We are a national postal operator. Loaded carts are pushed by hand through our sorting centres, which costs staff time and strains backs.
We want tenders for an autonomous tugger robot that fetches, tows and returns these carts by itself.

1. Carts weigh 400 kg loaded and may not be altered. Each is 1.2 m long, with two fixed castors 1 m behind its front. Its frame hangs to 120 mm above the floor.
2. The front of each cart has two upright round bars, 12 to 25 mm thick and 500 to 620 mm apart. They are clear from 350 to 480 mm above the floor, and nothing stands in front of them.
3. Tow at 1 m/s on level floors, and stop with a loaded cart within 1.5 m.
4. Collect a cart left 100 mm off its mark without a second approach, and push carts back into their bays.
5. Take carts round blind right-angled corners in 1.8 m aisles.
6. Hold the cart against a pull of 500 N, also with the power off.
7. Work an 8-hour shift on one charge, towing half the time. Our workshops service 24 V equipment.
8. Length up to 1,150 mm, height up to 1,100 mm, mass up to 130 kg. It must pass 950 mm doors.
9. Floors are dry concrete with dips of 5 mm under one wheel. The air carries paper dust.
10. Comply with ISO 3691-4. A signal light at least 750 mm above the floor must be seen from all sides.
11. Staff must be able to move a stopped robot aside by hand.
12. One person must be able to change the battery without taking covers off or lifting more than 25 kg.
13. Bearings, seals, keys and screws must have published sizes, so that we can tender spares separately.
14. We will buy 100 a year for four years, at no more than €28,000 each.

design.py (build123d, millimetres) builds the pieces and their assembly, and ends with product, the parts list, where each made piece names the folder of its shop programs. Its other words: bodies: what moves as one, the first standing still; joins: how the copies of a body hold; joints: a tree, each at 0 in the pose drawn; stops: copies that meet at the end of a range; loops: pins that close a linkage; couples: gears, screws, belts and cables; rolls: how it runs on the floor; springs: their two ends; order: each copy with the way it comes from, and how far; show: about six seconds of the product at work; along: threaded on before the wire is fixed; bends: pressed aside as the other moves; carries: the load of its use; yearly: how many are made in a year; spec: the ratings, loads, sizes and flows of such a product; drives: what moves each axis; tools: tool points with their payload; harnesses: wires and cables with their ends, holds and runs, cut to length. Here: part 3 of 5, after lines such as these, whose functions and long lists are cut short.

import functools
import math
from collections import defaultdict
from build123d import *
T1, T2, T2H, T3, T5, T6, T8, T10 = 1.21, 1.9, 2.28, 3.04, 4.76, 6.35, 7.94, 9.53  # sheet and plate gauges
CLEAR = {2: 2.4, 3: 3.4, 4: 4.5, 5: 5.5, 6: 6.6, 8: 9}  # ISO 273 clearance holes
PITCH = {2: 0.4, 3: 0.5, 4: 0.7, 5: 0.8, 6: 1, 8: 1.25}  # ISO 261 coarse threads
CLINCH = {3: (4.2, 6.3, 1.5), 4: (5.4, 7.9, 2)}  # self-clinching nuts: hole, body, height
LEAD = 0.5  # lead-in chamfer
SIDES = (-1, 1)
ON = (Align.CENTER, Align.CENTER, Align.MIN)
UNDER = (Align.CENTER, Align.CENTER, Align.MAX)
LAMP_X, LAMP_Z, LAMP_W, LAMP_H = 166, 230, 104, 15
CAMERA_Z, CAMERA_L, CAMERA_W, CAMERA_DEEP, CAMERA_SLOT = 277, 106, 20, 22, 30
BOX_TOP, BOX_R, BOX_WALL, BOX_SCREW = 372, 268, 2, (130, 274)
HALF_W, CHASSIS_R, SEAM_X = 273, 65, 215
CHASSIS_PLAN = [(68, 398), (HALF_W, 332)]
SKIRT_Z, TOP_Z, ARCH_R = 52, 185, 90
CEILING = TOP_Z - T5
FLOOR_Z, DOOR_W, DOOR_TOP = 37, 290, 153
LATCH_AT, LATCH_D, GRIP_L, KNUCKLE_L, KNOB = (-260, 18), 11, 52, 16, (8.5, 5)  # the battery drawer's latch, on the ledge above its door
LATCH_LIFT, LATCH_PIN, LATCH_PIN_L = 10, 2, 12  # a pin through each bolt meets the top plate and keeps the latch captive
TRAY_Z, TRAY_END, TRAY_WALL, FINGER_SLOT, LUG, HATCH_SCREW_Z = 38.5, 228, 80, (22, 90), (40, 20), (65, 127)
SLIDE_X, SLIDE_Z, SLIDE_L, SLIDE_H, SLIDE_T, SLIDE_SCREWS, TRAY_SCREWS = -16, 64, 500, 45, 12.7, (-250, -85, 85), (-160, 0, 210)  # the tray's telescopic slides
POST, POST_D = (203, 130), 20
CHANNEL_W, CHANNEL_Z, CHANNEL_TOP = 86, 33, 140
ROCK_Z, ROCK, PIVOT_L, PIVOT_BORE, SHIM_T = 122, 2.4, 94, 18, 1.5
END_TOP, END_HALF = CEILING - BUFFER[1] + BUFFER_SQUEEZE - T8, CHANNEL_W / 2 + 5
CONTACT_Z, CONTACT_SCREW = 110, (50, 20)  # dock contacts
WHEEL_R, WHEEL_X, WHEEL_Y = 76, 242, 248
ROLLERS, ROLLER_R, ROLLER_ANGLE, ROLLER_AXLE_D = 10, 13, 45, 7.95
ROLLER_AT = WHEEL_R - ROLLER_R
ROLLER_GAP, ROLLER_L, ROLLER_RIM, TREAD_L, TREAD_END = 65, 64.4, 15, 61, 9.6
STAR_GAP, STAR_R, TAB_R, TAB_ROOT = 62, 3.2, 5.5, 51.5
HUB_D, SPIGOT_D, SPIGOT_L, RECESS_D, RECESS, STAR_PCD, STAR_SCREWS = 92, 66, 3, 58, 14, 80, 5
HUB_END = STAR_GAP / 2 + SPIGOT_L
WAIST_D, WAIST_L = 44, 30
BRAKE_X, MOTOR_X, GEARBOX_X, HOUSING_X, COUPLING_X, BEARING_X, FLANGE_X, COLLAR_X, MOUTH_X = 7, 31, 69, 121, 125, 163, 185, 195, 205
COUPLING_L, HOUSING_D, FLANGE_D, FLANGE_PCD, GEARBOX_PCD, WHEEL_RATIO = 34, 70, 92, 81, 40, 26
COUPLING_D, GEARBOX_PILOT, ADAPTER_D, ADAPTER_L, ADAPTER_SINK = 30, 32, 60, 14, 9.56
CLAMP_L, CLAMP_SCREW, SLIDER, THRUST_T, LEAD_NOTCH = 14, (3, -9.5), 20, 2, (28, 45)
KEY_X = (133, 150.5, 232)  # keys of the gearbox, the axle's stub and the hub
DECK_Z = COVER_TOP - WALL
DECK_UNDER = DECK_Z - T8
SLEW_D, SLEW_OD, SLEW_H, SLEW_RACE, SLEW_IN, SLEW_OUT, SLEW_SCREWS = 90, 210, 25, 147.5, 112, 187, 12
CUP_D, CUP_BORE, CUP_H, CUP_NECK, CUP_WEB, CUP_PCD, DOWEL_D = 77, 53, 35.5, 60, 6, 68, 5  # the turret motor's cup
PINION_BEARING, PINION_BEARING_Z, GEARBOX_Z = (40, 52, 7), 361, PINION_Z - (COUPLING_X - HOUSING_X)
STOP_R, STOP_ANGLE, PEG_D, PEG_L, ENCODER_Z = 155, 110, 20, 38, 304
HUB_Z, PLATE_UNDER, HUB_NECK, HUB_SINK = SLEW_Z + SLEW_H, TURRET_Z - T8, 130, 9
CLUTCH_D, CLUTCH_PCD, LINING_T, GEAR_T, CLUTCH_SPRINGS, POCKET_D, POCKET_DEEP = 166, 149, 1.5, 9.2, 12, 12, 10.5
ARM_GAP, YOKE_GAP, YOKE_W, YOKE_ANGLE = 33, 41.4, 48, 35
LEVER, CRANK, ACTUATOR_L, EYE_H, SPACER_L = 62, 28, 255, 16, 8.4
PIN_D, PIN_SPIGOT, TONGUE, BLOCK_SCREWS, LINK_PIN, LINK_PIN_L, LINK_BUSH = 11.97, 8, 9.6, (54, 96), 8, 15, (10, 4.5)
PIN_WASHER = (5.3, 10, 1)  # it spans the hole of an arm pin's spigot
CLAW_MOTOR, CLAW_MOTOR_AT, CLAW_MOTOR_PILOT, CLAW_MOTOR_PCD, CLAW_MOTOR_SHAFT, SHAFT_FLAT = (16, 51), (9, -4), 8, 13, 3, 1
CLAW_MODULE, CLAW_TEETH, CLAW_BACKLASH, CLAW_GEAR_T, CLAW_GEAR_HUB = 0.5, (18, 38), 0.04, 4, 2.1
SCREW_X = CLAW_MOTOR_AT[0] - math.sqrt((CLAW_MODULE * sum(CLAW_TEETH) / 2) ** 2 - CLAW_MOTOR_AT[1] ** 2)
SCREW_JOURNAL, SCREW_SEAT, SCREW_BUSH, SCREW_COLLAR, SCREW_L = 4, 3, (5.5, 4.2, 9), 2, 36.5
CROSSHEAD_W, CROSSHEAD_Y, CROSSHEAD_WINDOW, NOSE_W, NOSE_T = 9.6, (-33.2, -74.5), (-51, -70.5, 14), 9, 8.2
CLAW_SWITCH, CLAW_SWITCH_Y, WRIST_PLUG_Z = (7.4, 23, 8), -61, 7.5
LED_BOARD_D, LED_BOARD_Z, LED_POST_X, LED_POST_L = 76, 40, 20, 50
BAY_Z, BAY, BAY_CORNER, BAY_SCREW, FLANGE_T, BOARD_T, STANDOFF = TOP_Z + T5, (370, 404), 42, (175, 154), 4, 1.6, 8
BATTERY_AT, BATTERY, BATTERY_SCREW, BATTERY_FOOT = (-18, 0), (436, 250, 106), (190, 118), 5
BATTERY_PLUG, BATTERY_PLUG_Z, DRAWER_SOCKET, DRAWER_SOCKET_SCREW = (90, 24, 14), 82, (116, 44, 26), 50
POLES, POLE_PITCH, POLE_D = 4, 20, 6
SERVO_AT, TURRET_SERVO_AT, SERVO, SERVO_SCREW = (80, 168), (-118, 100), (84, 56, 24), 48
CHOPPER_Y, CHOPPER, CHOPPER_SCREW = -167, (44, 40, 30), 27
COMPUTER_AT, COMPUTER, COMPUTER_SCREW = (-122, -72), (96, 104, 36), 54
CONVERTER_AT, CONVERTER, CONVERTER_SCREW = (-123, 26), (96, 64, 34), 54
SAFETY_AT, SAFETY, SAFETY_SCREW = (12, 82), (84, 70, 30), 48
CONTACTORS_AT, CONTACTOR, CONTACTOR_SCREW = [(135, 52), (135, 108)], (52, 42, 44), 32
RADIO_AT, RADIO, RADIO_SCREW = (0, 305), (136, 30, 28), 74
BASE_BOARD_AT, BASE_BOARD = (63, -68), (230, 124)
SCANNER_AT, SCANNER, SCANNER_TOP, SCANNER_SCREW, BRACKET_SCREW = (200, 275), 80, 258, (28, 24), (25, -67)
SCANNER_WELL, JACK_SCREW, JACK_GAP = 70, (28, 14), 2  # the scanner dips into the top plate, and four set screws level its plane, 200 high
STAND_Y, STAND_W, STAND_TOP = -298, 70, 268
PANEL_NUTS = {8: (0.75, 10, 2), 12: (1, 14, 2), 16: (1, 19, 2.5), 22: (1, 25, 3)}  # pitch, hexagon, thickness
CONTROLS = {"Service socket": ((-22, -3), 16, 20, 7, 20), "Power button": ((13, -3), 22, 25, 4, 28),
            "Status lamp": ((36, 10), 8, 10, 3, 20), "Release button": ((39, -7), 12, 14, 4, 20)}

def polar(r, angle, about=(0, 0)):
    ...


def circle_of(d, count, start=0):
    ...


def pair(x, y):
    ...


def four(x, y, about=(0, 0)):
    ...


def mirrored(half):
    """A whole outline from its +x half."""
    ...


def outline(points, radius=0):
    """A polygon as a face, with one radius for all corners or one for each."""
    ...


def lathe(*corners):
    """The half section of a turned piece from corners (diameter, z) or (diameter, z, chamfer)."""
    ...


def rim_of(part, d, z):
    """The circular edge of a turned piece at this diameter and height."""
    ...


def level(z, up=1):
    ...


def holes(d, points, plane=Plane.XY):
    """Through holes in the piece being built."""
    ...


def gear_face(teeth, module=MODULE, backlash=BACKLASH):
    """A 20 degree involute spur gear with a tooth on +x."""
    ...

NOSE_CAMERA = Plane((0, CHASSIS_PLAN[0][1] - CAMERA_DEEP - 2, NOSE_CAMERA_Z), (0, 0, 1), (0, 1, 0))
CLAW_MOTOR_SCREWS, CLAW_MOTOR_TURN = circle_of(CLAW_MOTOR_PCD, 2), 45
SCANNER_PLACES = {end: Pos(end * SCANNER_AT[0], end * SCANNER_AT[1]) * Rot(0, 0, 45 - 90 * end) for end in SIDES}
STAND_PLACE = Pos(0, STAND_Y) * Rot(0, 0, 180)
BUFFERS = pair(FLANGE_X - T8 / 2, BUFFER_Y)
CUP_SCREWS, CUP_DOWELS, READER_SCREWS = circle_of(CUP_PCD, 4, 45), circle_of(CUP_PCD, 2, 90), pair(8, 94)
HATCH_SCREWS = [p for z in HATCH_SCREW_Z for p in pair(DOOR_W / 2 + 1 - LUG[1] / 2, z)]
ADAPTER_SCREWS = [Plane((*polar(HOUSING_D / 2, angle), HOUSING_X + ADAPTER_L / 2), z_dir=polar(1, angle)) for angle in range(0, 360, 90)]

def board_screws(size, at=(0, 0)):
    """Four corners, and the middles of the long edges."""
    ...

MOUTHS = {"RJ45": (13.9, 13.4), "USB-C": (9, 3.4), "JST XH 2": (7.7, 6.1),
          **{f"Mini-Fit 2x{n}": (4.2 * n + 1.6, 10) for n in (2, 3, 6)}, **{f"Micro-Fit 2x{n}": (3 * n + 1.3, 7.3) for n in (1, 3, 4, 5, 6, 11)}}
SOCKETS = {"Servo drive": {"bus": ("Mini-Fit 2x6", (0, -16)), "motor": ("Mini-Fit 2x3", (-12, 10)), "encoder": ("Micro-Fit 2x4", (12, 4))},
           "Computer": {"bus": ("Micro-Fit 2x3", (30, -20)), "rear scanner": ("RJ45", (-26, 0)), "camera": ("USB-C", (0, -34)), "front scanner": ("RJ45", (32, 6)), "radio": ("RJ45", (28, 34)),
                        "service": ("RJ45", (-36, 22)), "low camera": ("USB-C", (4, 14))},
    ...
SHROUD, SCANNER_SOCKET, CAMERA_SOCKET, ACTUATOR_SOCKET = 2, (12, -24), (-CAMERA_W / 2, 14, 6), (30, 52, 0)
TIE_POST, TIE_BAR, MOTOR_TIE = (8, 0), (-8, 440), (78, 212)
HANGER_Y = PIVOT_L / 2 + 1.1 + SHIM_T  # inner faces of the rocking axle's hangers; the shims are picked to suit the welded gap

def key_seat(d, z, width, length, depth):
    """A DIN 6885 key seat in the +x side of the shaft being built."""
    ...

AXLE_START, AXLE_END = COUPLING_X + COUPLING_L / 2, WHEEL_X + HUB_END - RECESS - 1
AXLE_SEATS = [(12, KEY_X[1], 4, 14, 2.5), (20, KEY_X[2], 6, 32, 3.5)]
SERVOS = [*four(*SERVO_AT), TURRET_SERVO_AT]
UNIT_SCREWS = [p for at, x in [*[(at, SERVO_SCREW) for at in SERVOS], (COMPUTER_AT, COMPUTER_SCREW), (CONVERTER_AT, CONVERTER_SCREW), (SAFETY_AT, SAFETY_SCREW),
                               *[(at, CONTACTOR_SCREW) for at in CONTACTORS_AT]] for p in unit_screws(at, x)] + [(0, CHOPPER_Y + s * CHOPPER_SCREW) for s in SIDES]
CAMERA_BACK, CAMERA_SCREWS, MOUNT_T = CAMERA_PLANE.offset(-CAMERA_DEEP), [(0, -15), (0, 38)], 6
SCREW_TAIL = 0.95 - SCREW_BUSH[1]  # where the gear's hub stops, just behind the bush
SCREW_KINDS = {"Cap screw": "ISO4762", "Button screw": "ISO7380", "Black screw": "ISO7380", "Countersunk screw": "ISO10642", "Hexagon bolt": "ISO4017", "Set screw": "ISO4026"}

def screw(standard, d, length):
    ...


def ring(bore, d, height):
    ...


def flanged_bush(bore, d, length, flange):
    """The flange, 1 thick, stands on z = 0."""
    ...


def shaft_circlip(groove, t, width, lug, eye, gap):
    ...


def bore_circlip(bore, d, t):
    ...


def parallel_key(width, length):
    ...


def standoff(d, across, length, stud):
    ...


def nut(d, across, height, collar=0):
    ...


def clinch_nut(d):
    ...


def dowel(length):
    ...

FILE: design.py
def make_coupling_hub():
    """A slit clamp hub with a keyway, and two jaws for the slider."""
    x, y = CLAMP_SCREW
    with BuildPart() as hub:
        Cylinder(COUPLING_D / 2, COUPLING_L - CLAMP_L - 0.6, align=ON)
        Box(COUPLING_D, SLIDER - 2, COUPLING_L, align=ON, mode=Mode.INTERSECT)
        Box(SLIDER + 0.04, SLIDER, COUPLING_L, align=ON, mode=Mode.SUBTRACT)
        revolve(lathe((12, 0, LEAD), (COUPLING_D, 0, LEAD), (COUPLING_D, CLAMP_L), (12, CLAMP_L)), Axis.Z)
        Box(7.8, 4, CLAMP_L, align=(Align.MIN, Align.CENTER, Align.MIN), mode=Mode.SUBTRACT)  # DIN 6885 keyway
        Box(1, COUPLING_D, CLAMP_L, align=(Align.CENTER, Align.MAX, Align.MIN), mode=Mode.SUBTRACT)
        with Locations(Plane((x, y, CLAMP_L / 2), z_dir=(1, 0, 0))):
            Cylinder(3.7, COUPLING_D, align=ON, mode=Mode.SUBTRACT)
            Cylinder(CLEAR[4] / 2, x, align=UNDER, mode=Mode.SUBTRACT)
            Hole(2)
    return hub.part


def make_coupling_slider():
    with BuildPart() as slider:
        Box(SLIDER, SLIDER, COUPLING_L - 2 * CLAMP_L - 0.4)
        chamfer(slider.edges(), LEAD)
        Hole(8)
    return slider.part

def slide_member(k):
    """Member k of a telescopic slide, from the wall at y = 0 inward. Its lug runs in a slot of the next, which ends the travel both ways; the balls are left out"""
    def track(back, front, half, play=0):
        return Plane.YZ * outline([(back - play, -half - play), (front, 3 - half - play), (front, half - 3 + play), (back - play, half + play)])

    members = [(0, 10, SLIDE_H / 2), (3.8, 11.5, 19), (7.8, SLIDE_T, 14)]
    with BuildPart() as member:
        extrude(track(*members[k]), SLIDE_L / 2, both=True)
        if k < 2:
            extrude(track(*members[k + 1], 0.1), SLIDE_L / 2, both=True, mode=Mode.SUBTRACT)
            with Locations((-10, members[k + 1][0] - 0.1, 7)):
                Box(5, 1.5, 5, align=(Align.MIN, Align.MIN, Align.CENTER))
        if k:
            with Locations((-10, members[k][0], 7)):
                Box(SLIDE_L / 2 + 5, 1.6, 5.6, align=(Align.MIN, Align.MIN, Align.CENTER), mode=Mode.SUBTRACT)
        if k != 1:
            holes(4, [(x - SLIDE_X, 0) for x in (TRAY_SCREWS if k else SLIDE_SCREWS)], Plane.XZ)
    return member.part


def make_tie_mount():
    with BuildPart() as mount:
        Box(19, 19, 1.5, align=ON)
        Box(8, 8, 5, align=ON)
        with Locations((0, 0, 1.5)):
            Box(5, 8, 2, align=ON, mode=Mode.SUBTRACT)
    return mount.part


# ---------------------------------------------------------------- bought units
def star_plate():
    """Its inner face lies on z = 0, and its tabs are bent down, square to the rollers."""
    tip, lean = ROLLER_AT + TAB_R, math.radians(ROLLER_ANGLE)
    corner = ROLLER_GAP / 2 / math.sin(lean) - STAR_GAP / 2
    setback = STAR_R * math.tan(lean / 2)
    start, reach = corner - setback, (ROLLER_GAP / 2 * math.sin(lean) - corner) / math.cos(lean) - setback
    tooth = [(tip, start - 2.5), (tip, start), (TAB_ROOT, start), (TAB_ROOT, start - 2.5), (TAB_ROOT - 3, start - 2.5)]
    with BuildPart() as tab:
        root = Face(Wire.make_polygon([(TAB_ROOT, start, 0), (tip, start, 0), (tip, start, T3), (TAB_ROOT, start, T3)]))
        revolve(root, Axis((0, start, -STAR_R), (-1, 0, 0)), ROLLER_ANGLE)
        with BuildSketch(Plane((0, start + STAR_R * math.sin(lean), STAR_R * (math.cos(lean) - 1)), (1, 0, 0), (0, math.sin(lean), math.cos(lean)))):
            eye = (ROLLER_AT, reach)
            touch = math.degrees(math.atan2(-reach, TAB_ROOT - ROLLER_AT) - math.acos(TAB_R / math.dist(eye, (TAB_ROOT, 0))))
            with BuildLine():
                Polyline(polar(TAB_R, touch, eye), (TAB_ROOT, 0), (tip, 0), (tip, reach))
                ThreePointArc((tip, reach), polar(TAB_R, 70, eye), polar(TAB_R, touch, eye))
            make_face()
        extrude(amount=T3)
    with BuildPart() as star:
        points = [tuple(Vector(p).rotate(Axis.Z, 360 * k / ROLLERS))[:2] for k in range(ROLLERS) for p in tooth]
        extrude(outline(points, [0, 0, 0, 1.2, 1.2] * ROLLERS), T3)
        with PolarLocations(0, ROLLERS):
            add(tab.part)
        holes(SPIGOT_D, [(0, 0)])
    return star.part


def roller_places(hand):
    return [Rot(0, 0, 360 * k / ROLLERS) * Pos(ROLLER_AT, 0, 0) * Rot(-hand * ROLLER_ANGLE, 0, 0) for k in range(ROLLERS)]


@functools.cache
def make_wheel_frame_right():
    """What turns as one in a mecanum wheel: the hub, two star plates, the rollers' axles and the heads of their screws."""
    half, floor, star = STAR_GAP / 2, HUB_END - RECESS, star_plate()
    star_screw, axle_screw = screw("ISO7380", 5, 2), screw("ISO7380", 4, 2)
    with BuildPart() as frame:
        revolve(lathe((20, -HUB_END, LEAD), (SPIGOT_D, -HUB_END, LEAD), (SPIGOT_D, -half), (HUB_D, -half, LEAD), (HUB_D, -WAIST_L / 2), (WAIST_D, -WAIST_L / 2),
                      (WAIST_D, WAIST_L / 2), (HUB_D, WAIST_L / 2), (HUB_D, half, LEAD), (SPIGOT_D, half),
                      (SPIGOT_D, HUB_END, LEAD), (RECESS_D, HUB_END, 1.5), (RECESS_D, floor), (20, floor, LEAD)), Axis.Z)
        Box(12.8, 6, 2 * HUB_END, align=(Align.MIN, Align.CENTER, Align.CENTER), mode=Mode.SUBTRACT)  # DIN 6885 keyway
        with Locations(*[level(up * half, up) for up in SIDES]):
            add(star)
            with Locations((0, 0, T3)), PolarLocations(STAR_PCD / 2, STAR_SCREWS):
                add(star_screw)
        with Locations(*roller_places(1)):
            Cylinder(ROLLER_AXLE_D / 2, ROLLER_GAP + T3)
            with Locations(*[level(up * (ROLLER_GAP / 2 + T3), up) for up in SIDES]):
                add(axle_screw)
    return frame.part


def make_wheel_frame_left():
    return make_wheel_frame_right().mirror(Plane.XZ)


def make_roller():
    """A polyurethane barrel; the rims of its bushes show at the ends."""
    half, end, rim, bore = TREAD_L / 2, ROLLER_L / 2, ROLLER_RIM / 2, round(ROLLER_AXLE_D) / 2
    with BuildPart() as roller:
        with BuildSketch(Plane.XZ):
            with BuildLine():
                Polyline((TREAD_END, half), (rim, half), (rim, end), (bore, end), (bore, -end), (rim, -end), (rim, -half), (TREAD_END, -half))
                ThreePointArc((TREAD_END, -half), (ROLLER_R, 0), (TREAD_END, half))
            make_face()
        revolve(axis=Axis.Z)
    return roller.part


def make_wheel_gearbox():
    pilot = GEARBOX_PILOT - 0.04
    with BuildPart() as gearbox:
        revolve(lathe((12.1, GEARBOX_X), (52, GEARBOX_X), (52, HOUSING_X, LEAD), (pilot, HOUSING_X), (pilot, HOUSING_X + 3, LEAD), (12.1, HOUSING_X + 3)), Axis.Z)
        with Locations(level(HOUSING_X)), Locations(*circle_of(GEARBOX_PCD, 4, 45)):
            Hole(2.5, 10)
    return gearbox.part


def make_gearbox_shaft():
    with BuildPart() as shaft:
        revolve(lathe((0, GEARBOX_X + 10.2), (12, GEARBOX_X + 10.2, 2), (12, COUPLING_X - 0.8), (16, COUPLING_X - 0.8), (16, COUPLING_X), (11.98, COUPLING_X),
                      (11.98, AXLE_START - 0.5, LEAD), (0, AXLE_START - 0.5)), Axis.Z)
        key_seat(12, KEY_X[0], 4, 14, 2.5)
    return shaft.part


def make_motor_stator():
    """Flange with Hall sensors and encoder, and the wound stack."""
    with BuildPart() as stator:
        revolve(lathe((8.1, MOTOR_X + 5), (50, MOTOR_X + 5), (50, GEARBOX_X - 12), (20, GEARBOX_X - 12), (20, GEARBOX_X - 9), (68, GEARBOX_X - 9), (68, GEARBOX_X), (8.1, GEARBOX_X)), Axis.Z)
        with Locations(level(MOTOR_X + 5)), PolarLocations(20, 12):
            Box(12, 2, GEARBOX_X - MOTOR_X - 17, align=ON, mode=Mode.SUBTRACT)
    return stator.part


def make_motor_rotor():
    """The magnet bell, 60 across, on its shaft from the brake to the sun gear."""
    with BuildPart() as rotor:
        revolve(lathe((0, BRAKE_X + 2), (8, BRAKE_X + 2), (8, MOTOR_X + 1), (60, MOTOR_X + 1, 1), (60, GEARBOX_X - 10), (51, GEARBOX_X - 10), (51, MOTOR_X + 4.8), (8, MOTOR_X + 4.8),
                      (8, GEARBOX_X + 10), (0, GEARBOX_X + 10)), Axis.Z)
    return rotor.part


def make_motor_brake():
    """Its can carries it past the rotor, and closes the motor."""
    with BuildPart() as brake:
        revolve(lathe((0, BRAKE_X), (56, BRAKE_X, 1), (56, MOTOR_X - 4), (68, MOTOR_X - 4), (68, GEARBOX_X - 9), (63, GEARBOX_X - 9), (63, MOTOR_X), (8.1, MOTOR_X),
                      (8.1, BRAKE_X + 1.5), (0, BRAKE_X + 1.5)), Axis.Z)
    return brake.part


def sockets(table, z, up=1):
    """Shrouded sockets in the face at z of the unit being built."""
    for plug, at in table.values():
        w, h = MOUTHS[plug]
        with Locations(level(z + up * SHROUD, up)), Locations(at):
            Box(w + 2.4, h + 2.4, SHROUD, align=UNDER)
            Box(w, h, SHROUD, align=UNDER, mode=Mode.SUBTRACT)


def flanged_case(size, screw_x, unit=None):
    """An electronic unit with a screw flange at each end."""
    with BuildPart() as case:
        with BuildSketch():
            RectangleRounded(*size[:2], 4)
        extrude(amount=size[2])
        chamfer(case.edges().group_by(Axis.Z)[-1], 1.5)
        with BuildSketch():
            RectangleRounded(2 * screw_x + 11, size[1] - 12, 3)
        extrude(amount=FLANGE_T)
        holes(CLEAR[4], pair(screw_x, 0))
        sockets(SOCKETS.get(unit, {}), size[2])
    return case.part


def make_radio():
    case = flanged_case(RADIO, RADIO_SCREW)
    with BuildPart() as radio:
        add(case)
        sockets(SOCKETS["Radio"], 0, -1)
    return radio.part


STUD_X = 14


def make_contactor():
    case = flanged_case(CONTACTOR, CONTACTOR_SCREW)
    with BuildPart() as contactor:
        add(case)
        with Locations(level(CONTACTOR[2])), Locations(*pair(STUD_X, 0)):
            Cylinder(6, 3, align=ON)
            Cylinder(2.5, 13, align=ON)
    return contactor.part


def make_battery():
    with BuildPart() as battery:
        with BuildSketch():
            RectangleRounded(*BATTERY[:2], 8)
        extrude(amount=BATTERY[2])
        with Locations(*four(BATTERY[0] / 2, BATTERY[1] / 2)):
            Box(100, 36, BATTERY[2], align=ON, mode=Mode.SUBTRACT)
        with Locations(level(T8)), Locations(*pair(BATTERY_SCREW[0], 0)):
            Box(44, BATTERY[1], BATTERY_FOOT, align=ON)
        holes(CLEAR[5], four(*BATTERY_SCREW))
        with BuildSketch(Plane.YZ.offset(BATTERY[0] / 2)), Locations((0, BATTERY_PLUG_Z - TRAY_Z - T2H)):
            RectangleRounded(*BATTERY_PLUG[:2], 4)
        extrude(amount=BATTERY_PLUG[2])
        chamfer(battery.edges().group_by(Axis.X)[-1], 2.5)
        with Locations(Plane.YZ.offset(BATTERY[0] / 2 + BATTERY_PLUG[2])), Locations((0, BATTERY_PLUG_Z - TRAY_Z - T2H)), GridLocations(POLE_PITCH, 0, POLES, 1):
            Hole(POLE_D / 2, BATTERY_PLUG[2])
    return battery.part


def make_drawer_socket():
    with BuildPart() as block:
        with BuildSketch():
            RectangleRounded(*DRAWER_SOCKET[:2], 4)
        extrude(amount=DRAWER_SOCKET[2])
        with BuildSketch(level(DRAWER_SOCKET[2])):
            RectangleRounded(BATTERY_PLUG[0] + 1, BATTERY_PLUG[1] + 1, 4.5)
        extrude(amount=-BATTERY_PLUG[2], mode=Mode.SUBTRACT)
        with Locations(level(DRAWER_SOCKET[2] - BATTERY_PLUG[2])), GridLocations(POLE_PITCH, 0, POLES, 1):
            Cylinder(POLE_D / 2, BATTERY_PLUG[2] - 3, align=ON)
        with Locations(*pair(DRAWER_SOCKET_SCREW, 0)):
            Cylinder(2.5, 9, align=ON, mode=Mode.SUBTRACT)
    return block.part


def make_dock_contacts():
    with BuildPart() as block:
        with BuildSketch():
            RectangleRounded(120, 56, 5)
        extrude(amount=9)
        with Locations(*pair(24, 0)):
            Box(36, 30, 10, align=ON)
        Cylinder(18, 8, align=UNDER)
        with Locations(*four(*CONTACT_SCREW)):
            Cylinder(2, 7.5, align=ON, mode=Mode.SUBTRACT)
    return block.part


def make_laser_scanner():
    with BuildPart() as scanner:
        with BuildSketch():
            RectangleRounded(SCANNER, SCANNER, 8)
        extrude(amount=-48)
        revolve(lathe((0, -48), (76, -48), (62, -SCANNER, 2), (0, -SCANNER)), Axis.Z)
        with Locations(*four(*SCANNER_SCREW)):
            Hole(2.5, 9)
        with Locations(Plane.XZ.offset(SCANNER / 2)), Locations(*pair(*SCANNER_SOCKET)):
            Hole(7.8, SHROUD)  # two M12 sockets
    return scanner.part


def make_camera_body():
    with BuildPart() as camera:
        with BuildSketch():
            SlotOverall(CAMERA_L, CAMERA_W, rotation=90)
        extrude(amount=CAMERA_DEEP + 2)
        fillet(camera.edges().group_by(Axis.Z)[-1], 1.5)
        with BuildSketch(level(CAMERA_DEEP + 1)):
            SlotOverall(CAMERA_L - 6, CAMERA_W - 6, rotation=90)
        extrude(amount=1, mode=Mode.SUBTRACT)
        with Locations(*CAMERA_SCREWS):
            Cylinder(1.5, 6, align=ON, mode=Mode.SUBTRACT)
        with Locations(Plane(CAMERA_SOCKET, (0, 1, 0), (-1, 0, 0))):
            Box(*MOUTHS["USB-C"], 6.5, align=UNDER, mode=Mode.SUBTRACT)
    return camera.part


def make_camera_glass():
    with BuildPart() as glass:
        with BuildSketch(level(CAMERA_DEEP + 1)):
            SlotOverall(CAMERA_L - 6, CAMERA_W - 6, rotation=90)
        extrude(amount=1)
        with Locations(*[(0, y, CAMERA_DEEP + 2) for y in (-40, -8, 8, 40)]):
            Hole(4, 0.4)  # lenses
    return glass.part


def make_lamp():
    with BuildPart() as lamp:
        Box(LAMP_W + 8, LAMP_H + 8, 9, align=UNDER)
        sockets(SOCKETS["Lamp"], -9, -1)
    return lamp.part


def make_sounder():
    with BuildPart() as sounder:
        revolve(lathe((0, -16), (44, -16, 2), (44, 0), (37, 0), (37, -2), (0, -2)), Axis.Z)
        sockets(SOCKETS["Sounder"], -16, -1)
    return sounder.part


def panel_control(barrel, head, height, depth):
    """A button, lamp or socket whose head seats on z = 0."""
    with BuildPart() as control:
        revolve(lathe((0, -depth), (barrel, -depth), (barrel, 0), (head, 0), (head, height - 1, LEAD), (0.75 * head, height - 1), (0.75 * head, height, 0.3), (0, height)), Axis.Z)
    return control.part


def guarded_button(barrel, head, height, depth):
    """Its face lies sunk in a collar."""
    with BuildPart() as control:
        revolve(lathe((0, -depth), (barrel, -depth), (barrel, 0), (head, 0), (head, height, LEAD), (head - 3, height), (head - 3, 1), (0, 1)), Axis.Z)
    return control.part


STOP_DEEP, BUTTON_DEEP = 36, 28


def make_stop_body():
    with BuildPart() as body:
        revolve(lathe((0, -STOP_DEEP), (22, -STOP_DEEP), (22, 0), (27, 0), (27, 8, 1), (0, 8)), Axis.Z)
    return body.part


def make_stop_head():
    with BuildPart() as head:
        revolve(lathe((0, 8), (27, 8, 1), (27, 20), (32, 22), (32, 29), (0, 30)), Axis.Z)
        fillet(rim_of(head, 32, 29), 3)
    return head.part


def race(d):
    """Corners of the crossed rollers' V track, from below upward."""
    return (d, 0), (d, SLEW_H / 2 - 7), (d + 14, SLEW_H / 2), (d, SLEW_H / 2 + 7), (d, SLEW_H)


def make_slewing_outer_ring():
    with BuildPart() as outer:
        revolve(lathe(*race(SLEW_RACE + 0.2), (SLEW_OD, SLEW_H, 1), (SLEW_OD, 0, 1)), Axis.Z)
        with Locations(level(SLEW_H)), Locations(*circle_of(SLEW_OUT, SLEW_SCREWS, 15)):
            CounterBoreHole(4.5, 7, 8.6)
    return outer.part


def make_slewing_inner_ring():
    with BuildPart() as inner:
        revolve(lathe(*race(SLEW_RACE - 0.2), (SLEW_D, SLEW_H, 1), (SLEW_D, 0, 1)), Axis.Z)
        holes(8, circle_of(SLEW_IN, SLEW_SCREWS, 15))
    return inner.part


def make_encoder_reader():
    with BuildPart() as reader:
        extrude(outline(mirrored([(14, 52), (14, 86)]), 2), ENCODER_Z - DECK_UNDER)
        extrude(outline(mirrored([(14, 80), (14, 100)]), 2), -FLANGE_T)
        holes(CLEAR[4], READER_SCREWS)
    return reader.part


def make_arm_actuator():
    """Heel at the origin, rod along +x, motor beside the tube at +y."""
    with BuildPart() as actuator:
        with BuildSketch():
            SlotOverall(22, 21.9)
            Rectangle(16, 21.9, align=(Align.MIN, Align.CENTER))
        extrude(amount=YOKE_GAP / 2 - SPACER_L - 0.1, both=True)
        with BuildSketch(Plane.YZ.offset(15)), Locations((17, 0)):
            SlotCenterToCenter(34, 36)
        extrude(amount=30)
        with Locations(Plane.YZ.offset(45)):
            Cylinder(14, 130, align=ON)
            Cylinder(EYE_H / 2 + 0.1, 130, align=ON, mode=Mode.SUBTRACT)
            with Locations((34, 0)):
                Cylinder(16, 65, align=ON)
        holes(12.1, [(0, 0)])
        with Locations(Plane(ACTUATOR_SOCKET, (1, 0, 0), (0, 1, 0))):
            Box(*MOUTHS["Micro-Fit 2x3"], SHROUD, align=UNDER, mode=Mode.SUBTRACT)
    return actuator.part


def make_actuator_rod():
    with BuildPart() as rod:
        with Locations(Plane.YZ.offset(ACTUATOR_L - 145)):
            Cylinder(EYE_H / 2 - 0.05, 140, align=ON)
        with Locations((ACTUATOR_L, 0)):
            Cylinder(11, EYE_H)
            Hole(6.05)
    return rod.part


def make_claw_motor():
    with BuildPart() as motor:
        revolve(lathe((3.1, -1.5), (CLAW_MOTOR_PILOT - 0.03, -1.5, 0.3), (CLAW_MOTOR_PILOT - 0.03, 0), (CLAW_MOTOR[0], 0), (*CLAW_MOTOR, 1), (0, CLAW_MOTOR[1]), (0, 6.1), (3.1, 6.1)), Axis.Z)
        with Locations(*CLAW_MOTOR_SCREWS):
            Cylinder(1, 4, align=ON, mode=Mode.SUBTRACT)
    return motor.part


def make_claw_motor_shaft():
    end = SCREW_TAIL - CLAW_GEAR_HUB - CLAW_GEAR_T
    with BuildPart() as shaft:
        revolve(lathe((0, end), (CLAW_MOTOR_SHAFT, end, 0.3), (CLAW_MOTOR_SHAFT, 6), (0, 6)), Axis.Z)
        with Locations((SHAFT_FLAT, 0, -2)):
            Box(1, CLAW_MOTOR_SHAFT, -end, align=(Align.MIN, Align.CENTER, Align.MAX), mode=Mode.SUBTRACT)
    return shaft.part


def stock_gear(teeth, bore, flat=None):
    with BuildPart() as gear:
        extrude(gear_face(teeth, CLAW_MODULE, CLAW_BACKLASH), CLAW_GEAR_T, dir=(0, 0, 1))
        Cylinder(3.25, CLAW_GEAR_T + CLAW_GEAR_HUB, align=ON)
        with BuildSketch():
            Circle(bore / 2)
            if flat:
                split(bisect_by=Plane.YZ.offset(flat), keep=Keep.BOTTOM)
        extrude(amount=CLAW_GEAR_T + CLAW_GEAR_HUB, mode=Mode.SUBTRACT)
    return gear.part


# ---------------------------------------------------------------- parts list
PIECES, SHAPES = {}, {}


def folder(name):
    return name.lower().replace(" ", "_")


def made(material, finish, *names):
    for name in names:
        PIECES[name] = {"folder": folder(name), "material": material, "finish": finish}


def bought(name, what, material, finish, grams=None, shape=None, **more):
    PIECES[name] = {"bought": what, "material": material, "finish": finish, **({"grams": grams} if grams else {}), **more}
    if shape:
        SHAPES[name] = functools.partial(*shape)


def threads(d, points, start, end, male=False, pitch=None):
    return [{"male": male, "d": d, "pitch": pitch or PITCH[d], "from": [x, y, start], "to": [x, y, end]} for x, y in points]


AXIS = [(0, 0)]
STEEL, ALU, STAINLESS, BLACK = "mild steel S235", "aluminium 6061-T6", "stainless steel 304", "#12141c paint"
made("ABS", "#f5cd0c plastic", "Middle cover", "Turret cover", "Service cover")
made("ABS", "black plastic", "End box")
made("acrylic", "#15151a plastic", "Lamp window")
made("acrylic", "white plastic", "Diffuser")
made(STEEL, BLACK, "Top plate", "Bulkhead", "Floor plate", "Side skirt", "Nose panel", "Dock panel", "Nose rib", "Hanger", "Axle cheek", "Axle end", "Pivot tube", "Deck post",
     "Battery tray", "Tray stop", "Latch keeper", "Weld lug", "Scanner bracket", "Camera stand", "Panel bracket", "Gear guard", "Bay wall", "Camera plate")
made(STEEL, "blackened steel", "Latch knuckle", "Latch bolt", "Parallel link", "Stop peg")
made(STEEL, "zinc steel", "Yoke", "Arm plate", "Gripper lid left", "Gripper lid right", "Mast bridge", "Cover bracket", "Drive plate", "Pressure ring")
made("steel C45", "blackened steel", "Pivot pin", "Bearing spacer", "Turret gear", "Turret pinion", "Foot sleeve")
made("spring steel", "steel", "Clutch spring", "Lever spring")
made("phosphor bronze", "bronze", "Crosshead")
made("steel C45", "nickel", "Shoulder sleeve", "Yoke pin", "Heel pin", "Arm pin", "Claw pin", "Lever pin")
made("alloy steel 42CrMo4", "blackened steel", "Wheel axle", "Lead screw")  # from quenched and tempered bar, as are the claws
made("alloy steel 42CrMo4", "nickel", "Claw")
made(STAINLESS, "stainless steel", "Handle", "Handle foot")
made(ALU, "aluminium", "Hub cap", "Axle housing", "Gearbox adapter", "Electronics plate", "Bumper", "Gripper head left", "Gripper head right", "Release lever",
     "Mast", "Motor cup", "Door tab", "Ring spacer")
made(ALU, BLACK, "Deck", "Deck ring", "Control panel", "Turret plate", "Plug hatch", "Latch grip")
made(ALU, "black anodised aluminium", "Turret hub", "Yoke block")
made("acetal (POM)", "black plastic", "Eye spacer")
made("PA12", "#14161f plastic", "Camera mount", "Sensor block", "Mast foot", "Beacon base", "Beacon cap", "Beacon dome")
made("FR4", "green", "Base board", "Turret board", "Beacon board")
PIECES["Lead screw"]["threads"] = threads(6, AXIS, 1 + SCREW_COLLAR, 1 + SCREW_COLLAR + SCREW_L, True)
PIECES["Crosshead"]["threads"] = [{"male": False, "d": 6, "pitch": PITCH[6], "from": [SCREW_X, CROSSHEAD_Y[0], 0], "to": [SCREW_X, CROSSHEAD_WINDOW[0], 0]}]

GEARMOTOR = "planetary gearbox 26:1 on flat brushless motor 60 mm, 24 V 150 W, IP54, encoder, 1 N m brake"
bought("Wheel gearbox", GEARMOTOR, "steel", "steel", 620, threads=threads(5, circle_of(GEARBOX_PCD, 4, 45), HOUSING_X, HOUSING_X - 10))
bought("Gearbox shaft", GEARMOTOR, "steel", "steel", 53)
bought("Motor stator", GEARMOTOR, "steel and copper", "copper", 220)
bought("Motor rotor", GEARMOTOR, "steel", "steel", 140)
bought("Motor brake", GEARMOTOR, "steel", "blackened steel", 300)
SLEWING = "bolted crossed roller bearing 90 x 210 x 25, static 76.8 kN"
bought("Slewing outer ring", SLEWING, "bearing steel", "blackened steel", 3041)
bought("Slewing inner ring", SLEWING, "bearing steel", "blackened steel", 1859, threads=threads(8, circle_of(SLEW_IN, SLEW_SCREWS, 15), SLEW_H, 0))
bought("Turret gearbox", GEARMOTOR, "steel", "steel", 620, (make_wheel_gearbox,), threads=PIECES["Wheel gearbox"]["threads"])
bought("Coupling hub", "steel clamp hub of an Oldham coupling 30 x 34, bore 12 H7 with keyway, 26 N m", "steel", "blackened steel", 68,
       threads=[{"male": False, "d": 4, "pitch": PITCH[4], "from": [-0.5, CLAMP_SCREW[1], CLAMP_L / 2], "to": [-11, CLAMP_SCREW[1], CLAMP_L / 2]}])
bought("Coupling slider", "bronze slider of an Oldham coupling 30 x 34, for 0.5 of offset", "bronze", "bronze", 11)
SLIDE = "telescopic ball slide 45 x 12.7 x 500, full extension, 45 kg a pair, with end stops"
for k, (name, grams, xs, ys) in enumerate((("Slide rail", 230, SLIDE_SCREWS, (0, 3.7)), ("Slide runner", 200, (), ()), ("Slide bar", 120, TRAY_SCREWS, (SLIDE_T, 7.8)))):
    bought(name, SLIDE, "steel", "zinc steel", grams, (slide_member, k),
           threads=[{"male": False, "d": 4, "pitch": PITCH[4], "from": [x - SLIDE_X, ys[0], 0], "to": [x - SLIDE_X, ys[1], 0]} for x in xs])
ENCODER = "absolute magnetic encoder ring and reader 102, bore 80, two channels, CANopen Safety, 24 V"
bought("Encoder ring", ENCODER, "steel", "steel", 180, (ring, 80, 102, 10))
bought("Encoder reader", ENCODER + ", reader", "aluminium", "black plastic", 40)
ACTUATOR = "electric linear actuator 24 V 2 A, 500 N, 25 mm/s, stroke 100, self-locking (holds 2 kN), with potentiometer and end switches"
bought("Arm actuator", ACTUATOR, "aluminium and zinc", "black paint", 680)
bought("Actuator rod", ACTUATOR, "stainless steel", "chrome", 190)
CLAW_DRIVE = "planetary gear motor 16 x 51, 26:1, 24 V 5 W, 500 rpm free, 0.11 N m, with Hall pulse sensor"
bought("Claw motor", CLAW_DRIVE, "steel", "steel", 52, threads=threads(2, CLAW_MOTOR_SCREWS, 0, 4))
bought("Claw motor shaft", CLAW_DRIVE, "steel", "steel", 1)
bought("Claw switch", "inductive proximity switch 8 x 7.4 x 23 for all metals, range 1.5, two-wire, NO, 24 V", "PBT", "black plastic", 3, (Box, *CLAW_SWITCH))
bought("Lever switch", "inductive proximity switch 8 x 7.4 x 23 for all metals, range 1.5, two-wire, NC, 24 V", "PBT", "black plastic", 3, (Box, *CLAW_SWITCH))
bought("Claw pinion", "stock spur gear, module 0.5, 18 teeth, 4 wide, D bore 3", "steel C45", "blackened steel", 2.2, (stock_gear, CLAW_TEETH[0], CLAW_MOTOR_SHAFT + 0.04, SHAFT_FLAT + 0.02))
bought("Claw gear", "stock spur gear, module 0.5, 38 teeth, 4 wide, D bore 3", "steel C45", "blackened steel", 9, (stock_gear, CLAW_TEETH[1], SCREW_SEAT + 0.04, SHAFT_FLAT + 0.02))
bought("Screw bush", "flanged plain bush 4 x 5.5 x 4.2, flange 9, PTFE-lined bronze", "bronze", "bronze", 0.7, (flanged_bush, SCREW_JOURNAL, *SCREW_BUSH))
bought("Clutch lining", "dry friction lining 166 x 132 x 1.5, friction 0.35", "resin and fibre", "#4a4038 plastic", 22, (ring, HUB_NECK + 2, CLUTCH_D, LINING_T))
THIN_BEARING = "thin section bearing 40 x 52 x 7, radial, clearance C3, 3.4 kN"
bought("Pinion inner ring", THIN_BEARING, "bearing steel", "steel", 13, (ring, PINION_BEARING[0], 44, PINION_BEARING[2]))
bought("Pinion outer ring", THIN_BEARING, "bearing steel", "steel", 20, (ring, 44.2, *PINION_BEARING[1:]))
bought("Safety edge", "pressure-sensitive safety edge 25 x 24, 410 long, ISO 13856-2, 8k2 end resistor, self-adhesive foot", "rubber EPDM", "black rubber", 130)
bought("Converter", "DC/DC converter, 18 to 36 V in, regulated 24 V out, 150 W, conduction cooled", "aluminium", "dark grey paint", 300, (flanged_case, CONVERTER, CONVERTER_SCREW, "Converter"))
bought("Bar sensor", "optical distance sensor 8 x 26, smooth barrel, range 1 to 40 mm, 24 V, outputs 0 to 10 V and PNP", "stainless steel", "#3a62b8 plastic", 8, (panel_control, 7.9, 8, 2, 24))
bought("Battery", "LiFePO4 battery 25.6 V 100 Ah with BMS, thermistor, remote switch, 120 A peak, slow 40 A and 10 A fuses, blind-mate plug, charge inlet dead until docked",
       "cells in an aluminium case", "dark grey paint", 18500)  # eight cells of 160 x 116 x 50 and 1.95 kg, in two layers
bought("Drawer socket", "blind-mate drawer socket with floating insert and leads, 4 contacts of 75 A and 8 of 13 A", "PBT and copper", "black plastic", 150,
       threads=threads(5, pair(DRAWER_SOCKET_SCREW, 0), 0, 9))
bought("Brake chopper", "brake chopper with resistor, clamps at 31 V, 20 A peak, 2 kJ a stop", "aluminium", "dark grey paint", 130, (flanged_case, CHOPPER, CHOPPER_SCREW, "Brake chopper"))
bought("Dock contacts", "two-pole charging contact block 30 V 20 A", "copper in PA6", "black plastic", 160, threads=threads(4, four(*CONTACT_SCREW), 0, 7.5))
bought("Servo drive", "brushless servo drive 24 V (18 to 50), 8 A, 20 A peak, separate logic supply, SS1, two-channel STO, safe speed by CANopen Safety, safe brake output", "aluminium", "dark grey paint", 190, (flanged_case, SERVO, SERVO_SCREW, "Servo drive"))
bought("Computer", "fanless navigation computer 24 V 25 W with inertial sensor, CAN, two USB and four Ethernet ports, one with PoE", "aluminium", "black paint", 650, (flanged_case, COMPUTER, COMPUTER_SCREW, "Computer"))
bought("Safety controller", "programmable two-channel safety controller 24 V 3 W, PL d, CANopen Safety, timed outputs", "PA6", "yellow plastic", 180, (flanged_case, SAFETY, SAFETY_SCREW, "Safety controller"))
bought("Contactor", "DC contactor 80 A, coil 24 V 3 W with suppressor, mirror contact", "PA6 and copper", "black plastic", 190,
       threads=threads(5, pair(STUD_X, 0), CONTACTOR[2] + 3, CONTACTOR[2] + 13, True))
bought("Radio", "Wi-Fi client with built-in aerials, PoE 5 W", "ABS", "grey plastic", 150)
bought("Laser scanner", "safety laser scanner 270 degrees, 24 V 6 W, two OSSD outputs, 16 field sets by four input pairs, contour check, Ethernet", "aluminium", "black plastic", 650, threads=threads(5, four(*SCANNER_SCREW), 0, -9))
bought("Camera body", "stereo depth camera, USB-C, 5 V 3 W", "aluminium", "aluminium", 80, threads=threads(3, CAMERA_SCREWS, 0, 6))
bought("Camera glass", "stereo depth camera, USB-C, 5 V 3 W", "glass", "black plastic", 4)
bought("Lamp", "LED light bar 24 V 2 W", "PC", "black plastic", 25)
bought("Sounder", "electronic sounder 44 mm, 24 V 1 W", "ABS", "black plastic", 25)
for name, what, finish in (("Service socket", "service socket, Ethernet, 16 mm, with cap and lead", "black plastic"), ("Power button", "steel push button 22 mm, latching, 24 V 5 A", "stainless steel"),
                           ("Status lamp", "LED indicator 8 mm, 24 V", "stainless steel"), ("Release button", "guarded push button 12 mm, momentary, 1 NO and 1 NC, 24 V 2 A", "black plastic")):
    barrel, shape = CONTROLS[name][1], guarded_button if name == "Release button" else panel_control
    bought(name, what, "brass", finish, barrel, (shape, *CONTROLS[name][1:]), threads=threads(barrel, AXIS, 0, -CONTROLS[name][4], True, PANEL_NUTS[barrel][0]))
STOP, RESET = "one-piece emergency stop 22 mm, red mushroom head, twist release, 2 NC, 24 V 3 A", "blue push button 22 mm, momentary, 1 NO, 24 V 3 A"
bought("Stop body", STOP, "PA6", "#e8c840 plastic", 30, threads=threads(22, AXIS, 0, -STOP_DEEP, True, 1))
bought("Stop head", STOP, "PA6", "#a01420 plastic", 9)
bought("Blue button", RESET, "PA6", "#14329b plastic", 20, (panel_control, 22, 25, 12, BUTTON_DEEP), threads=threads(22, AXIS, 0, -BUTTON_DEEP, True, 1))
for d, (pitch, across, height) in PANEL_NUTS.items():
    bought(f"Panel nut M{d}", f"thin panel nut M{d}x{pitch}, hexagon {across}, {height} thick, brass", "brass", "nickel", round((0.87 * across ** 2 - 0.75 * d ** 2) * height / 118, 1),
           (nut, d, across, height), threads=threads(d, AXIS, 0, height, pitch=pitch))

# Both rings of the axle bearings sit tight, so they are bought with radial clearance C3.
bought("Bearing inner ring", "BEARING 6004", "bearing steel", "steel", shape=(ring, 20, 27, 12))
bought("Bearing outer ring", "BEARING 6004", "bearing steel", "steel", shape=(ring, 27.2, 42, 12))
bought("Lip seal", "radial shaft seal 25 x 42 x 7, NBR", "rubber NBR", "black rubber", 10, (ring, 25, 42, 7))
bought("Bore circlip", "bore circlip DIN 472 42 x 1.75, groove 44.5 x 1.85", "spring steel", "blackened steel", 5.4, (bore_circlip, 37, 44.5, 1.75))
bought("Axle circlip", "shaft circlip DIN 471 20 x 1.2, groove 19 x 1.3", "spring steel", "blackened steel", 1.3, (shaft_circlip, 19, 1.2, 2.6, 4, 2, 3.6))
bought("Pivot circlip", "shaft circlip DIN 471 16 x 1, groove 15.2 x 1.1", "spring steel", "blackened steel", 0.8, (shaft_circlip, 15.2, 1, 2.2, 3.7, 1.7, 3.3))
bought("Hub key", "round-ended key DIN 6885 A, 6 x 6 x 32", "steel C45", "steel", 8.7, (parallel_key, 6, 32))
bought("Shaft key", "round-ended key DIN 6885 A, 4 x 4 x 14", "steel C45", "steel", 1.7, (parallel_key, 4, 14))
MECANUM = "mecanum wheel 152 x 74, left or right hand, 100 kg, bore 20 H7 with keyway, ten bushed polyurethane rollers of 90 Shore A"
for name in ("Wheel frame left", "Wheel frame right"):
    bought(name, MECANUM, "aluminium and stainless steel", "stainless steel", 1345)
bought("Roller", MECANUM, "polyurethane on aluminium", "#3c4447 plastic", 38)
bought("Arm bush", "flanged plain bush 12 x 14 x 12, flange 20, plastic", "filled pa6 with solid lubricant", "dark grey plastic", 0.94, (flanged_bush, 12, 14, 12, 20))
bought("Pivot bush", "flanged plain bush 16 x 18 x 17, flange 24, PTFE-lined bronze", "bronze", "bronze", 9, (flanged_bush, 16, 18, 17, 24))
bought("Link screw", "shoulder screw 8 x 15, M6 x 9, 12.9", "alloy steel", "blackened steel", 12, threads=threads(6, AXIS, 0, -9, True))
bought("Link bush", "plain bush 8 x 10 x 4.5, PTFE-lined bronze", "bronze", "bronze", 1, (ring, LINK_PIN, *LINK_BUSH))
bought("Thrust ring", "hardened support ring DIN 988 S 20 x 28 x 2", "spring steel", "blackened steel", 4.7, (ring, 20.1, 28, THRUST_T))
bought("Pivot shim", "shim rings DIN 988 16 x 22, stacked to 0.5 to 2.5", "steel", "steel", 2.1, (ring, 16.1, 22, SHIM_T))
for length in (16, 28):
    bought(f"Dowel {DOWEL_D}x{length}", f"ISO8734 {DOWEL_D}x{length}", "steel", "steel", shape=(dowel, length))
bought("Terminal cap", "push-on insulating cap for an M5 terminal nut", "rubber EPDM", "red rubber", 1)
bought("Washer", "ISO7089 M6", "steel", "zinc steel", shape=(ring, 6.4, 12, 1.6))
bought("Pin washer", "ISO7089 M5", "steel", "zinc steel", shape=(ring, *PIN_WASHER))
bought("Terminal nut", "ISO4032 M5", "brass", "nickel", shape=(nut, 5, 8, 4.7))
bought("Lock nut M6", "ISO7040 M6", "steel", "zinc steel", shape=(nut, 6, 10, 5.2, 1.8))
bought("Lock nut M8", "ISO7040 M8", "steel", "zinc steel", shape=(nut, 8, 13, 6.8, 2.4))
for d in CLINCH:
    bought(f"Clinch nut M{d}", f"CLINCH M{d}", "steel", "zinc steel", shape=(clinch_nut, d))
bought("Cross pin", "ISO2338 4x24", "steel", "steel", shape=(Cylinder, 2, 24, 360, (0, 0, 0), ON))

bought("Latch pin", f"ISO2338 {LATCH_PIN}x{LATCH_PIN_L}", "steel", "steel", shape=(Cylinder, LATCH_PIN / 2, LATCH_PIN_L, 360, (0, 0, 0), ON))
bought("Insert", "INSERT M3x4", "brass", "brass", shape=(lambda: extrude(Circle(2) - Circle(1.5), -4),))
bought("Rubber buffer", "rubber spring buffer 25 x 30 with M5 x 6 stud, 45 Shore A, 45 N/mm", "rubber NR", "black rubber", 24, threads=threads(5, AXIS, 0, -6, True))
bought("Stop sleeve", "rubber bush 20 x 30 x 20, 70 Shore A", "rubber NR", "black rubber", 9, (ring, PEG_D, 30, 20))
bought("Grommet", "rubber grommet for a 40 hole in 5 mm plate, bore 35", "rubber EPDM", "black rubber", 5)
bought("Tie mount", "self-adhesive cable tie mount 19 x 19", "PA6", "black plastic", 1)
for name, d, across, length, stud in (("Board standoff", 3, 5.5, STANDOFF, 4.5), ("Beacon standoff", 3, 5.5, LED_POST_L, 5.5),
                                      ("Box standoff", 4, 7, BOX_TOP - BOX_WALL - DECK_Z, 7), ("Tie post", 4, 7, 45, 4.5), ("Tie bar", 4, 7, 80, 4.5)):
    bought(name, f"male-female hexagon standoff M{d} x {length} + {stud}, brass", "brass", "brass", round(across ** 2 * length / 140, 1), (standoff, d, across, length, stud),
           threads=threads(d, AXIS, 0, -stud, True) + threads(d, AXIS, length, length - 2 * d))


# ---------------------------------------------------------------- places of the copies, in the order of assembly
PLACES, BODIES, JOINS = defaultdict(list), defaultdict(list, chassis=[]), []
JOINTS, LOOPS, COUPLES, DRIVES, WHEELS, TOOLS, SPRINGS, LIMITS = [], [], [], [], [], [], [], []
UP, DOWN, HERE = (0, 0, 1), (0, 0, -1), Location()


def facing(origin, way, across=None):
    return Plane(origin=origin, x_dir=across, z_dir=way).location


def spots(points, z, up=1):
    """Places at height z whose own z looks up or down."""
    return [Pos(x, y, z) * Rot(90 - 90 * up, 0, 0) for x, y in points]


def join(how, copies, *others):
    JOINS.extend([copy, other, how] for copy in copies for other in others)


class Bench:
    """A sub-assembly: its own frame, the body that its copies move with, and its steps."""

    def __init__(self, name, at=HERE, body="chassis"):
        self.name, self.at, self.body, self.steps = name, at, body, []

    def point(self, *p):
        return [round(v, 4) for v in (self.at * Pos(*p)).position]

    def way(self, v):
        return [round(c, 6) for c in (self.at * Pos(v)).position - self.at.position]

    def copy(self, piece, place, body=None):
        PLACES[piece].append(self.at * place)
        BODIES[body or self.body].append(name := f"{piece}-{len(PLACES[piece])}")
        return name

    def step(self, names, way, travel):
        self.steps.append({"put": names, "from": self.way(way), "travel": travel} if self.steps else {"put": names})
        return names

    def put(self, piece, *places, way=None, travel=60, body=None):
        """Fits copies from `way`, or each along its own z."""
        batches = defaultdict(list)
        for place in places or [HERE]:
            batches[way or tuple(round(c, 6) for c in Plane(place).z_dir)].append(self.copy(piece, place, body))
        return [name for v, names in batches.items() for name in self.step(names, v, travel)]

    def unit(self, parts, place=HERE, way=UP, travel=60):
        """Fits the parts {piece: body} of one bought unit together."""
        return self.step([self.copy(piece, place, body) for piece, body in parts.items()], way, travel)

    def screws(self, piece, places, body=None, sunk=0, aside=False):
        """Screws without a lock nut go in with medium-strength threadlocker. `aside`: they stand on a circle under something, and come in from its outside."""
        kind, size = piece.split(" M")
        d, length = map(int, size.split("x"))
        bought(piece, f"{SCREW_KINDS[kind]} M{size}", "steel", "blackened steel" if kind == "Black screw" else "zinc steel", shape=(screw, SCREW_KINDS[kind], d, length))
        if not aside:
            return self.put(piece, *places, travel=length + sunk + 2, body=body)
        for seat in map(Plane, places):
            self.steps.append({"put": [self.copy(piece, seat.location, body)], "path": [self.way(seat.z_dir * (length + sunk + 2)), self.way((2 * seat.origin.X, 2 * seat.origin.Y, 0))]})

    def take(self, other, way=UP, travel=100):
        first = not self.steps
        self.steps.append({"group": other.name, "steps": other.steps})
        self.steps.append({"put": ["@" + other.name]} if first else {"put": ["@" + other.name], "from": self.way(way), "travel": travel})

    def joint(self, name, on, at=(0, 0, 0), axis=UP, kind="hinge", **more):
        """A joint that moves the body of the same name."""
        JOINTS.append({"name": name, "type": kind, "on": on, "moves": name, "at": self.point(*at), "axis": self.way(axis), **more})


def axle_beam(name, end, body):
    beam = Bench(name, Pos(0, end * WHEEL_Y, 0), body)
    channel = beam.put("Axle cheek") + beam.put("Axle cheek", Rot(0, 0, 180), way=(0, 1, 0))
    join("weld", channel[:1], channel[1])
    for s, x in zip(SIDES, (-FLANGE_X, FLANGE_X - T8)):
        join("weld", beam.put("Axle end", facing((x, 0, WHEEL_R), (1, 0, 0), (0, 1, 0)), way=(s, 0, 0)), *channel)
    return beam, channel


def welded_frame():
    """MIG welded in a jig, then powder coated."""
    frame = Bench("frame")
    top, = frame.put("Top plate", Pos(0, 0, CEILING))
    join("weld", frame.put("Deck post", *spots(four(*POST), TOP_Z)), top)
    join("weld", frame.put("Bay wall", Pos(0, 0, TOP_Z)) + frame.put("Bay wall", Pos(0, 0, TOP_Z) * Rot(0, 0, 180)), top)
    hangers = frame.put("Hanger", *[facing((0, end * WHEEL_Y + s * gap, ROCK_Z), (0, s, 0), (-s, 0, 0)) for end, gap in ((-1, CHANNEL_W / 2), (1, HANGER_Y)) for s in SIDES], way=DOWN)
    join("weld", hangers, top)
    beam, channel = axle_beam("fixed axle", -1, "chassis")
    frame.take(beam, DOWN)
    for hanger, cheek in zip(hangers, channel):
        join("weld", [hanger], cheek)
    bulkheads = frame.put("Bulkhead", *[facing((0, s * (DOOR_W / 2 + 1 + T3 / 2) + T3 / 2, (CEILING + FLOOR_Z) / 2), (0, -1, 0), (1, 0, 0)) for s in SIDES], way=DOWN, travel=160)
    join("weld", bulkheads, top)
    floor = frame.put("Floor plate", Pos(0, 0, FLOOR_Z - T5), way=DOWN)
    join("weld", floor, *bulkheads)
    join("weld", frame.put("Tray stop", Plane.YZ.offset(TRAY_END).location), *floor)
    door_side = Bench("door side")
    skirts = door_side.put("Side skirt", Rot(0, 0, 180))
    join("weld", door_side.put("Latch keeper", Pos(*LATCH_AT, DOOR_TOP + 2), way=(1, 0, 0)), *skirts)
    frame.take(door_side, (-1, 0, 0), 80)
    join("weld", skirts + frame.put("Side skirt", way=(1, 0, 0), travel=80), top, *bulkheads)
    for y, z in HATCH_SCREWS:
        join("weld", frame.put("Weld lug", facing((HALF_W - T2H - T8, y, z), (1, 0, 0), UP)), bulkheads[y > 0])
    return frame


def rocking_axle():
    beam, channel = axle_beam("rocking beam", 1, "rocking axle")
    tube, = beam.put("Pivot tube", facing((0, 0, ROCK_Z), (0, 1, 0)), travel=100)
    join("weld", [tube], *channel)
    join("press", beam.put("Pivot bush", *[facing((0, s * PIVOT_L / 2, ROCK_Z), (0, s, 0)) for s in SIDES]), tube)
    for plate, pad in zip(("Axle end-3", "Axle end-4"), beam.put("Weld lug", *[place * Rot(0, 0, 90) for place in spots(BUFFERS, END_TOP)])):
        join("weld", [pad], plate)
    beam.put("Rubber buffer", *spots(BUFFERS, END_TOP + T8))
    # Both buffers press on the top plate, and resist the body's roll with 50 N m a degree. The floor sets the axle: each wheel rises or falls up to 10.
    beam.joint("rocking axle", "chassis", (0, 0, ROCK_Z), (0, 1, 0), range=[-ROCK, ROCK], holds_by="load")
    return beam


def nose(end):
    bench = Bench("dock end" if end > 0 else "cart end", Rot(0, 0, 90 - 90 * end))
    panel = bench.put("Dock panel" if end > 0 else "Nose panel")
    rib = bench.put("Nose rib", Pos(0, 0, CEILING - T5), way=(0, -1, 0))
    join("weld", rib, *panel)
    if end > 0:
        join("weld", bench.put("Camera plate", NOSE_CAMERA.offset(-T3).location, way=DOWN), *rib)
        bench.unit({"Camera body": None, "Camera glass": None}, NOSE_CAMERA.location, (0, 1, 0))
        bench.screws("Button screw M3x8", [NOSE_CAMERA.location * p for p in spots(CAMERA_SCREWS, -T3, -1)])
        join("glue", bench.put("Safety edge", way=(0, 1, 0)), *panel)
        face = facing((0, CHASSIS_PLAN[0][1], CONTACT_Z), (0, 1, 0), (1, 0, 0))
        bench.put("Dock contacts", face)
        bench.screws("Cap screw M4x8", [face * p for p in spots(four(*CONTACT_SCREW), -T2, -1)])
    return bench


def gear_motor(bench, gearbox, turn, output):
    """The bought unit, with its key; its shaft turns with the body `output`. Gives the shaft, the stator and the rotor."""
    _, shaft, stator, rotor, _ = bench.step([bench.copy(gearbox, HERE), bench.copy("Gearbox shaft", turn, output), bench.copy("Motor stator", HERE),
                                             bench.copy("Motor rotor", HERE, output + " rotor"), bench.copy("Motor brake", HERE)], UP, 60)
    join("press", bench.put("Shaft key", turn * Pos(3.5, 0, KEY_X[0]), way=tuple(Plane(turn).x_dir), body=output), shaft)
    COUPLES.append({"follows": output + " rotor", "drive": output, "ratio": WHEEL_RATIO, "between": [rotor, shaft], "unit": True})
    return shaft, stator, rotor


def clamp_hub(bench, place, way, shaft, body):
    """Its screw, class 12.9 at 4.5 N m, lets friction carry the drive's peak; the key backs it up."""
    join("clamp", bench.put("Coupling hub", place, way=way, body=body), shaft)
    bench.screws("Cap screw M4x12", [place * facing((*CLAMP_SCREW, CLAMP_L / 2), (1, 0, 0))], body)


def wheel_drive(name, at, turn, carrier):
    shaft = Bench(name + " axle", at * turn, name)
    axle, = shaft.put("Wheel axle")
    stub_key, hub_key = (Pos(d / 2 - depth, 0, z) for d, z, _, _, depth in AXLE_SEATS)
    join("press", shaft.put("Shaft key", stub_key, way=(1, 0, 0)), axle)
    rings = {"Bearing inner ring": name, "Bearing outer ring": carrier}
    first = shaft.unit(rings, Pos(0, 0, COLLAR_X - 12), DOWN)
    shaft.put("Bearing spacer", Pos(0, 0, BEARING_X + 12), way=DOWN)
    second = shaft.unit(rings, Pos(0, 0, BEARING_X), DOWN)
    join("press", [first[0], second[0]], axle)
    join("snap", shaft.put("Axle circlip", Pos(0, 0, BEARING_X - 1.2), way=DOWN), axle)
    clamp_hub(shaft, Pos(0, 0, COUPLING_X + COUPLING_L) * Rot(180, 0, 0), DOWN, axle, name)

    drive = Bench(name + " drive", at, carrier)
    housing, = drive.put("Axle housing")
    drive.take(shaft)
    join("press", [first[1], second[1]], housing)
    join("snap", drive.put("Bore circlip", Pos(0, 0, COLLAR_X), travel=80), housing)
    join("press", drive.put("Lip seal", Pos(0, 0, MOUTH_X - 8), travel=80), housing)
    drive.put("Thrust ring", Pos(0, 0, WHEEL_X - HUB_END - THRUST_T), body=name)
    join("press", drive.put("Hub key", turn * hub_key, way=tuple(Plane(turn).x_dir), body=name), axle)
    drive.put("Coupling slider", turn * Pos(0, 0, AXLE_START), way=DOWN, body=name)

    motor, crossed = Bench(name + " motor", at, carrier), turn * Rot(0, 0, 90)
    output, stator, rotor = gear_motor(motor, "Wheel gearbox", crossed, name)
    clamp_hub(motor, crossed * Pos(0, 0, COUPLING_X), UP, output, name)
    motor.put("Gearbox adapter", Pos(0, 0, HOUSING_X))
    motor.screws("Cap screw M5x20", spots(circle_of(GEARBOX_PCD, 4, 45), HOUSING_X + ADAPTER_L))
    drive.take(motor, DOWN)
    drive.screws("Countersunk screw M4x12", [seat.offset(-0.3).location for seat in ADAPTER_SCREWS])

    outward = (0, 0, drive.way(UP)[0])
    drive.joint(name, carrier, (0, 0, WHEEL_X), outward)
    drive.joint(name + " rotor", carrier, (0, 0, GEARBOX_X), outward)
    DRIVES.append({"joint": name, "by": [stator, rotor], "rated": 9, "peak": 20, "speed": 800, "brake": True})  # 0.42 N m x 26 x 0.83, at 3470 rpm
    return drive


def mecanum_wheel(bench, name, at, hand):
    """The bought wheel slides onto its axle with its rollers."""
    rollers = {f"{name} roller {k}": at * place for k, place in enumerate(roller_places(hand), 1)}
    _, *treads = bench.step([bench.copy("Wheel frame " + HANDS[hand], at, name), *[bench.copy("Roller", place, body) for body, place in rollers.items()]], tuple(Plane(at).z_dir), 100)
    for body, place in rollers.items():
        Bench(body, place).joint(body, name)
    WHEELS.append([name, *treads])


# Cable tie mounts: place, and the cable's heading
BAY_TIES = {"power in": (140, 20, 180), "control in": (170, 5, 180), "control out": (100, 5, 180)}
PLATE_TIES = {"charge in": (140, 215, 100), "charge out": (132, 290, 100), "dock": (72, 338, 180), "edge": (-58, 330, -90), "low camera": (-96, 312, 25)}
DECK_TIES = {"cover": (-196, -160, -90), "lamp 1": (-160, -232, -20), "lamp 2": (110, -246, -10), "scan in": (-42, 122, 55), "scan out": (46, 160, 15),
             "radio in": (-96, 84, 90), "radio out": (-62, 222, 75), "camera": (-66, -206, -80), "camera in": (-122, 70, 95), "camera out": (-130, 212, 90), "service": (-200, 60, 90)}
TURRET_TIES = {f"{place} {k}": (side * x, y, angle) for k, side in enumerate(SIDES, 1)
               for place, x, y, angle in (("side", 110, 56, -90), ("middle", 92, -62, -90 - side * 45), ("nose", 22, -318, -90 + side * 12))}
YOKE_TIES = {**{f"yoke {k}": (x, y, -90) for k, (x, y) in enumerate(pair(11, -246), 1)}, "heel": (0, -161, -90)}
TIES = {}


def tie_mounts(bench, table, on, z, up=1):
    for name, (x, y, heading) in table.items():
        mount = bench.put("Tie mount", facing((x, y, z), (0, 0, up), (*polar(1, heading), 0)), travel=15)
        join("glue", mount, on)
        TIES[name] = {"tie": mount[0], "at": [x, y, z + up * 8.5], "along": [*polar(1, heading), 0]}


def board_on_standoffs(bench, piece, size, at, z):
    bench.put("Board standoff", *spots(board_screws(size, at), z))
    bench.put(piece, Pos(*at, z + STANDOFF))
    bench.screws("Cap screw M3x6", spots(board_screws(size, at), z + STANDOFF + BOARD_T))


def electronics():
    bay = Bench("electronics")
    bay.put("Electronics plate", Pos(0, 0, TOP_Z))
    bay.put("Servo drive", *[Pos(x, y, BAY_Z) * Rot(0, 0, 180 * (y < 0)) for x, y in SERVOS])
    bay.put("Brake chopper", Pos(0, CHOPPER_Y, BAY_Z) * Rot(0, 0, 90))
    for piece, points in (("Computer", [COMPUTER_AT]), ("Converter", [CONVERTER_AT]), ("Safety controller", [SAFETY_AT]), ("Contactor", CONTACTORS_AT)):
        bay.put(piece, *spots(points, BAY_Z))
    bay.screws("Cap screw M4x8", spots(UNIT_SCREWS, BAY_Z + FLANGE_T))
    board_on_standoffs(bay, "Base board", BASE_BOARD, BASE_BOARD_AT, BAY_Z)
    bay.put("Tie post", Pos(*TIE_POST, BAY_Z))
    tie_mounts(bay, BAY_TIES, "Electronics plate-1", BAY_Z)
    return bay


def scanner_unit(end):
    stand = Bench("dock scanner" if end > 0 else "cart scanner", SCANNER_PLACES[end])
    stand.put("Scanner bracket")
    stand.screws("Set screw M5x8", spots(four(*JACK_SCREW), SCANNER_TOP + 8))
    stand.put("Laser scanner", Pos(0, 0, SCANNER_TOP), way=DOWN, travel=100)
    stand.screws("Button screw M5x12", spots(four(*SCANNER_SCREW), SCANNER_TOP + JACK_GAP + T3))
    return stand


def camera_unit():
    camera = Bench("camera")
    camera.put("Camera mount")
    camera.unit({"Camera body": None, "Camera glass": None}, CAMERA_BACK.location, tuple(CAMERA_BACK.z_dir))
    camera.screws("Cap screw M3x10", [CAMERA_BACK.location * p for p in spots(CAMERA_SCREWS, -MOUNT_T, -1)])
    stand = Bench("camera stand", STAND_PLACE)
    stand.put("Camera stand")
    stand.take(camera)
    stand.screws("Cap screw M5x12", spots(pair(*SCANNER_SCREW), STAND_TOP + T3 + MOUNT_T))
    return stand
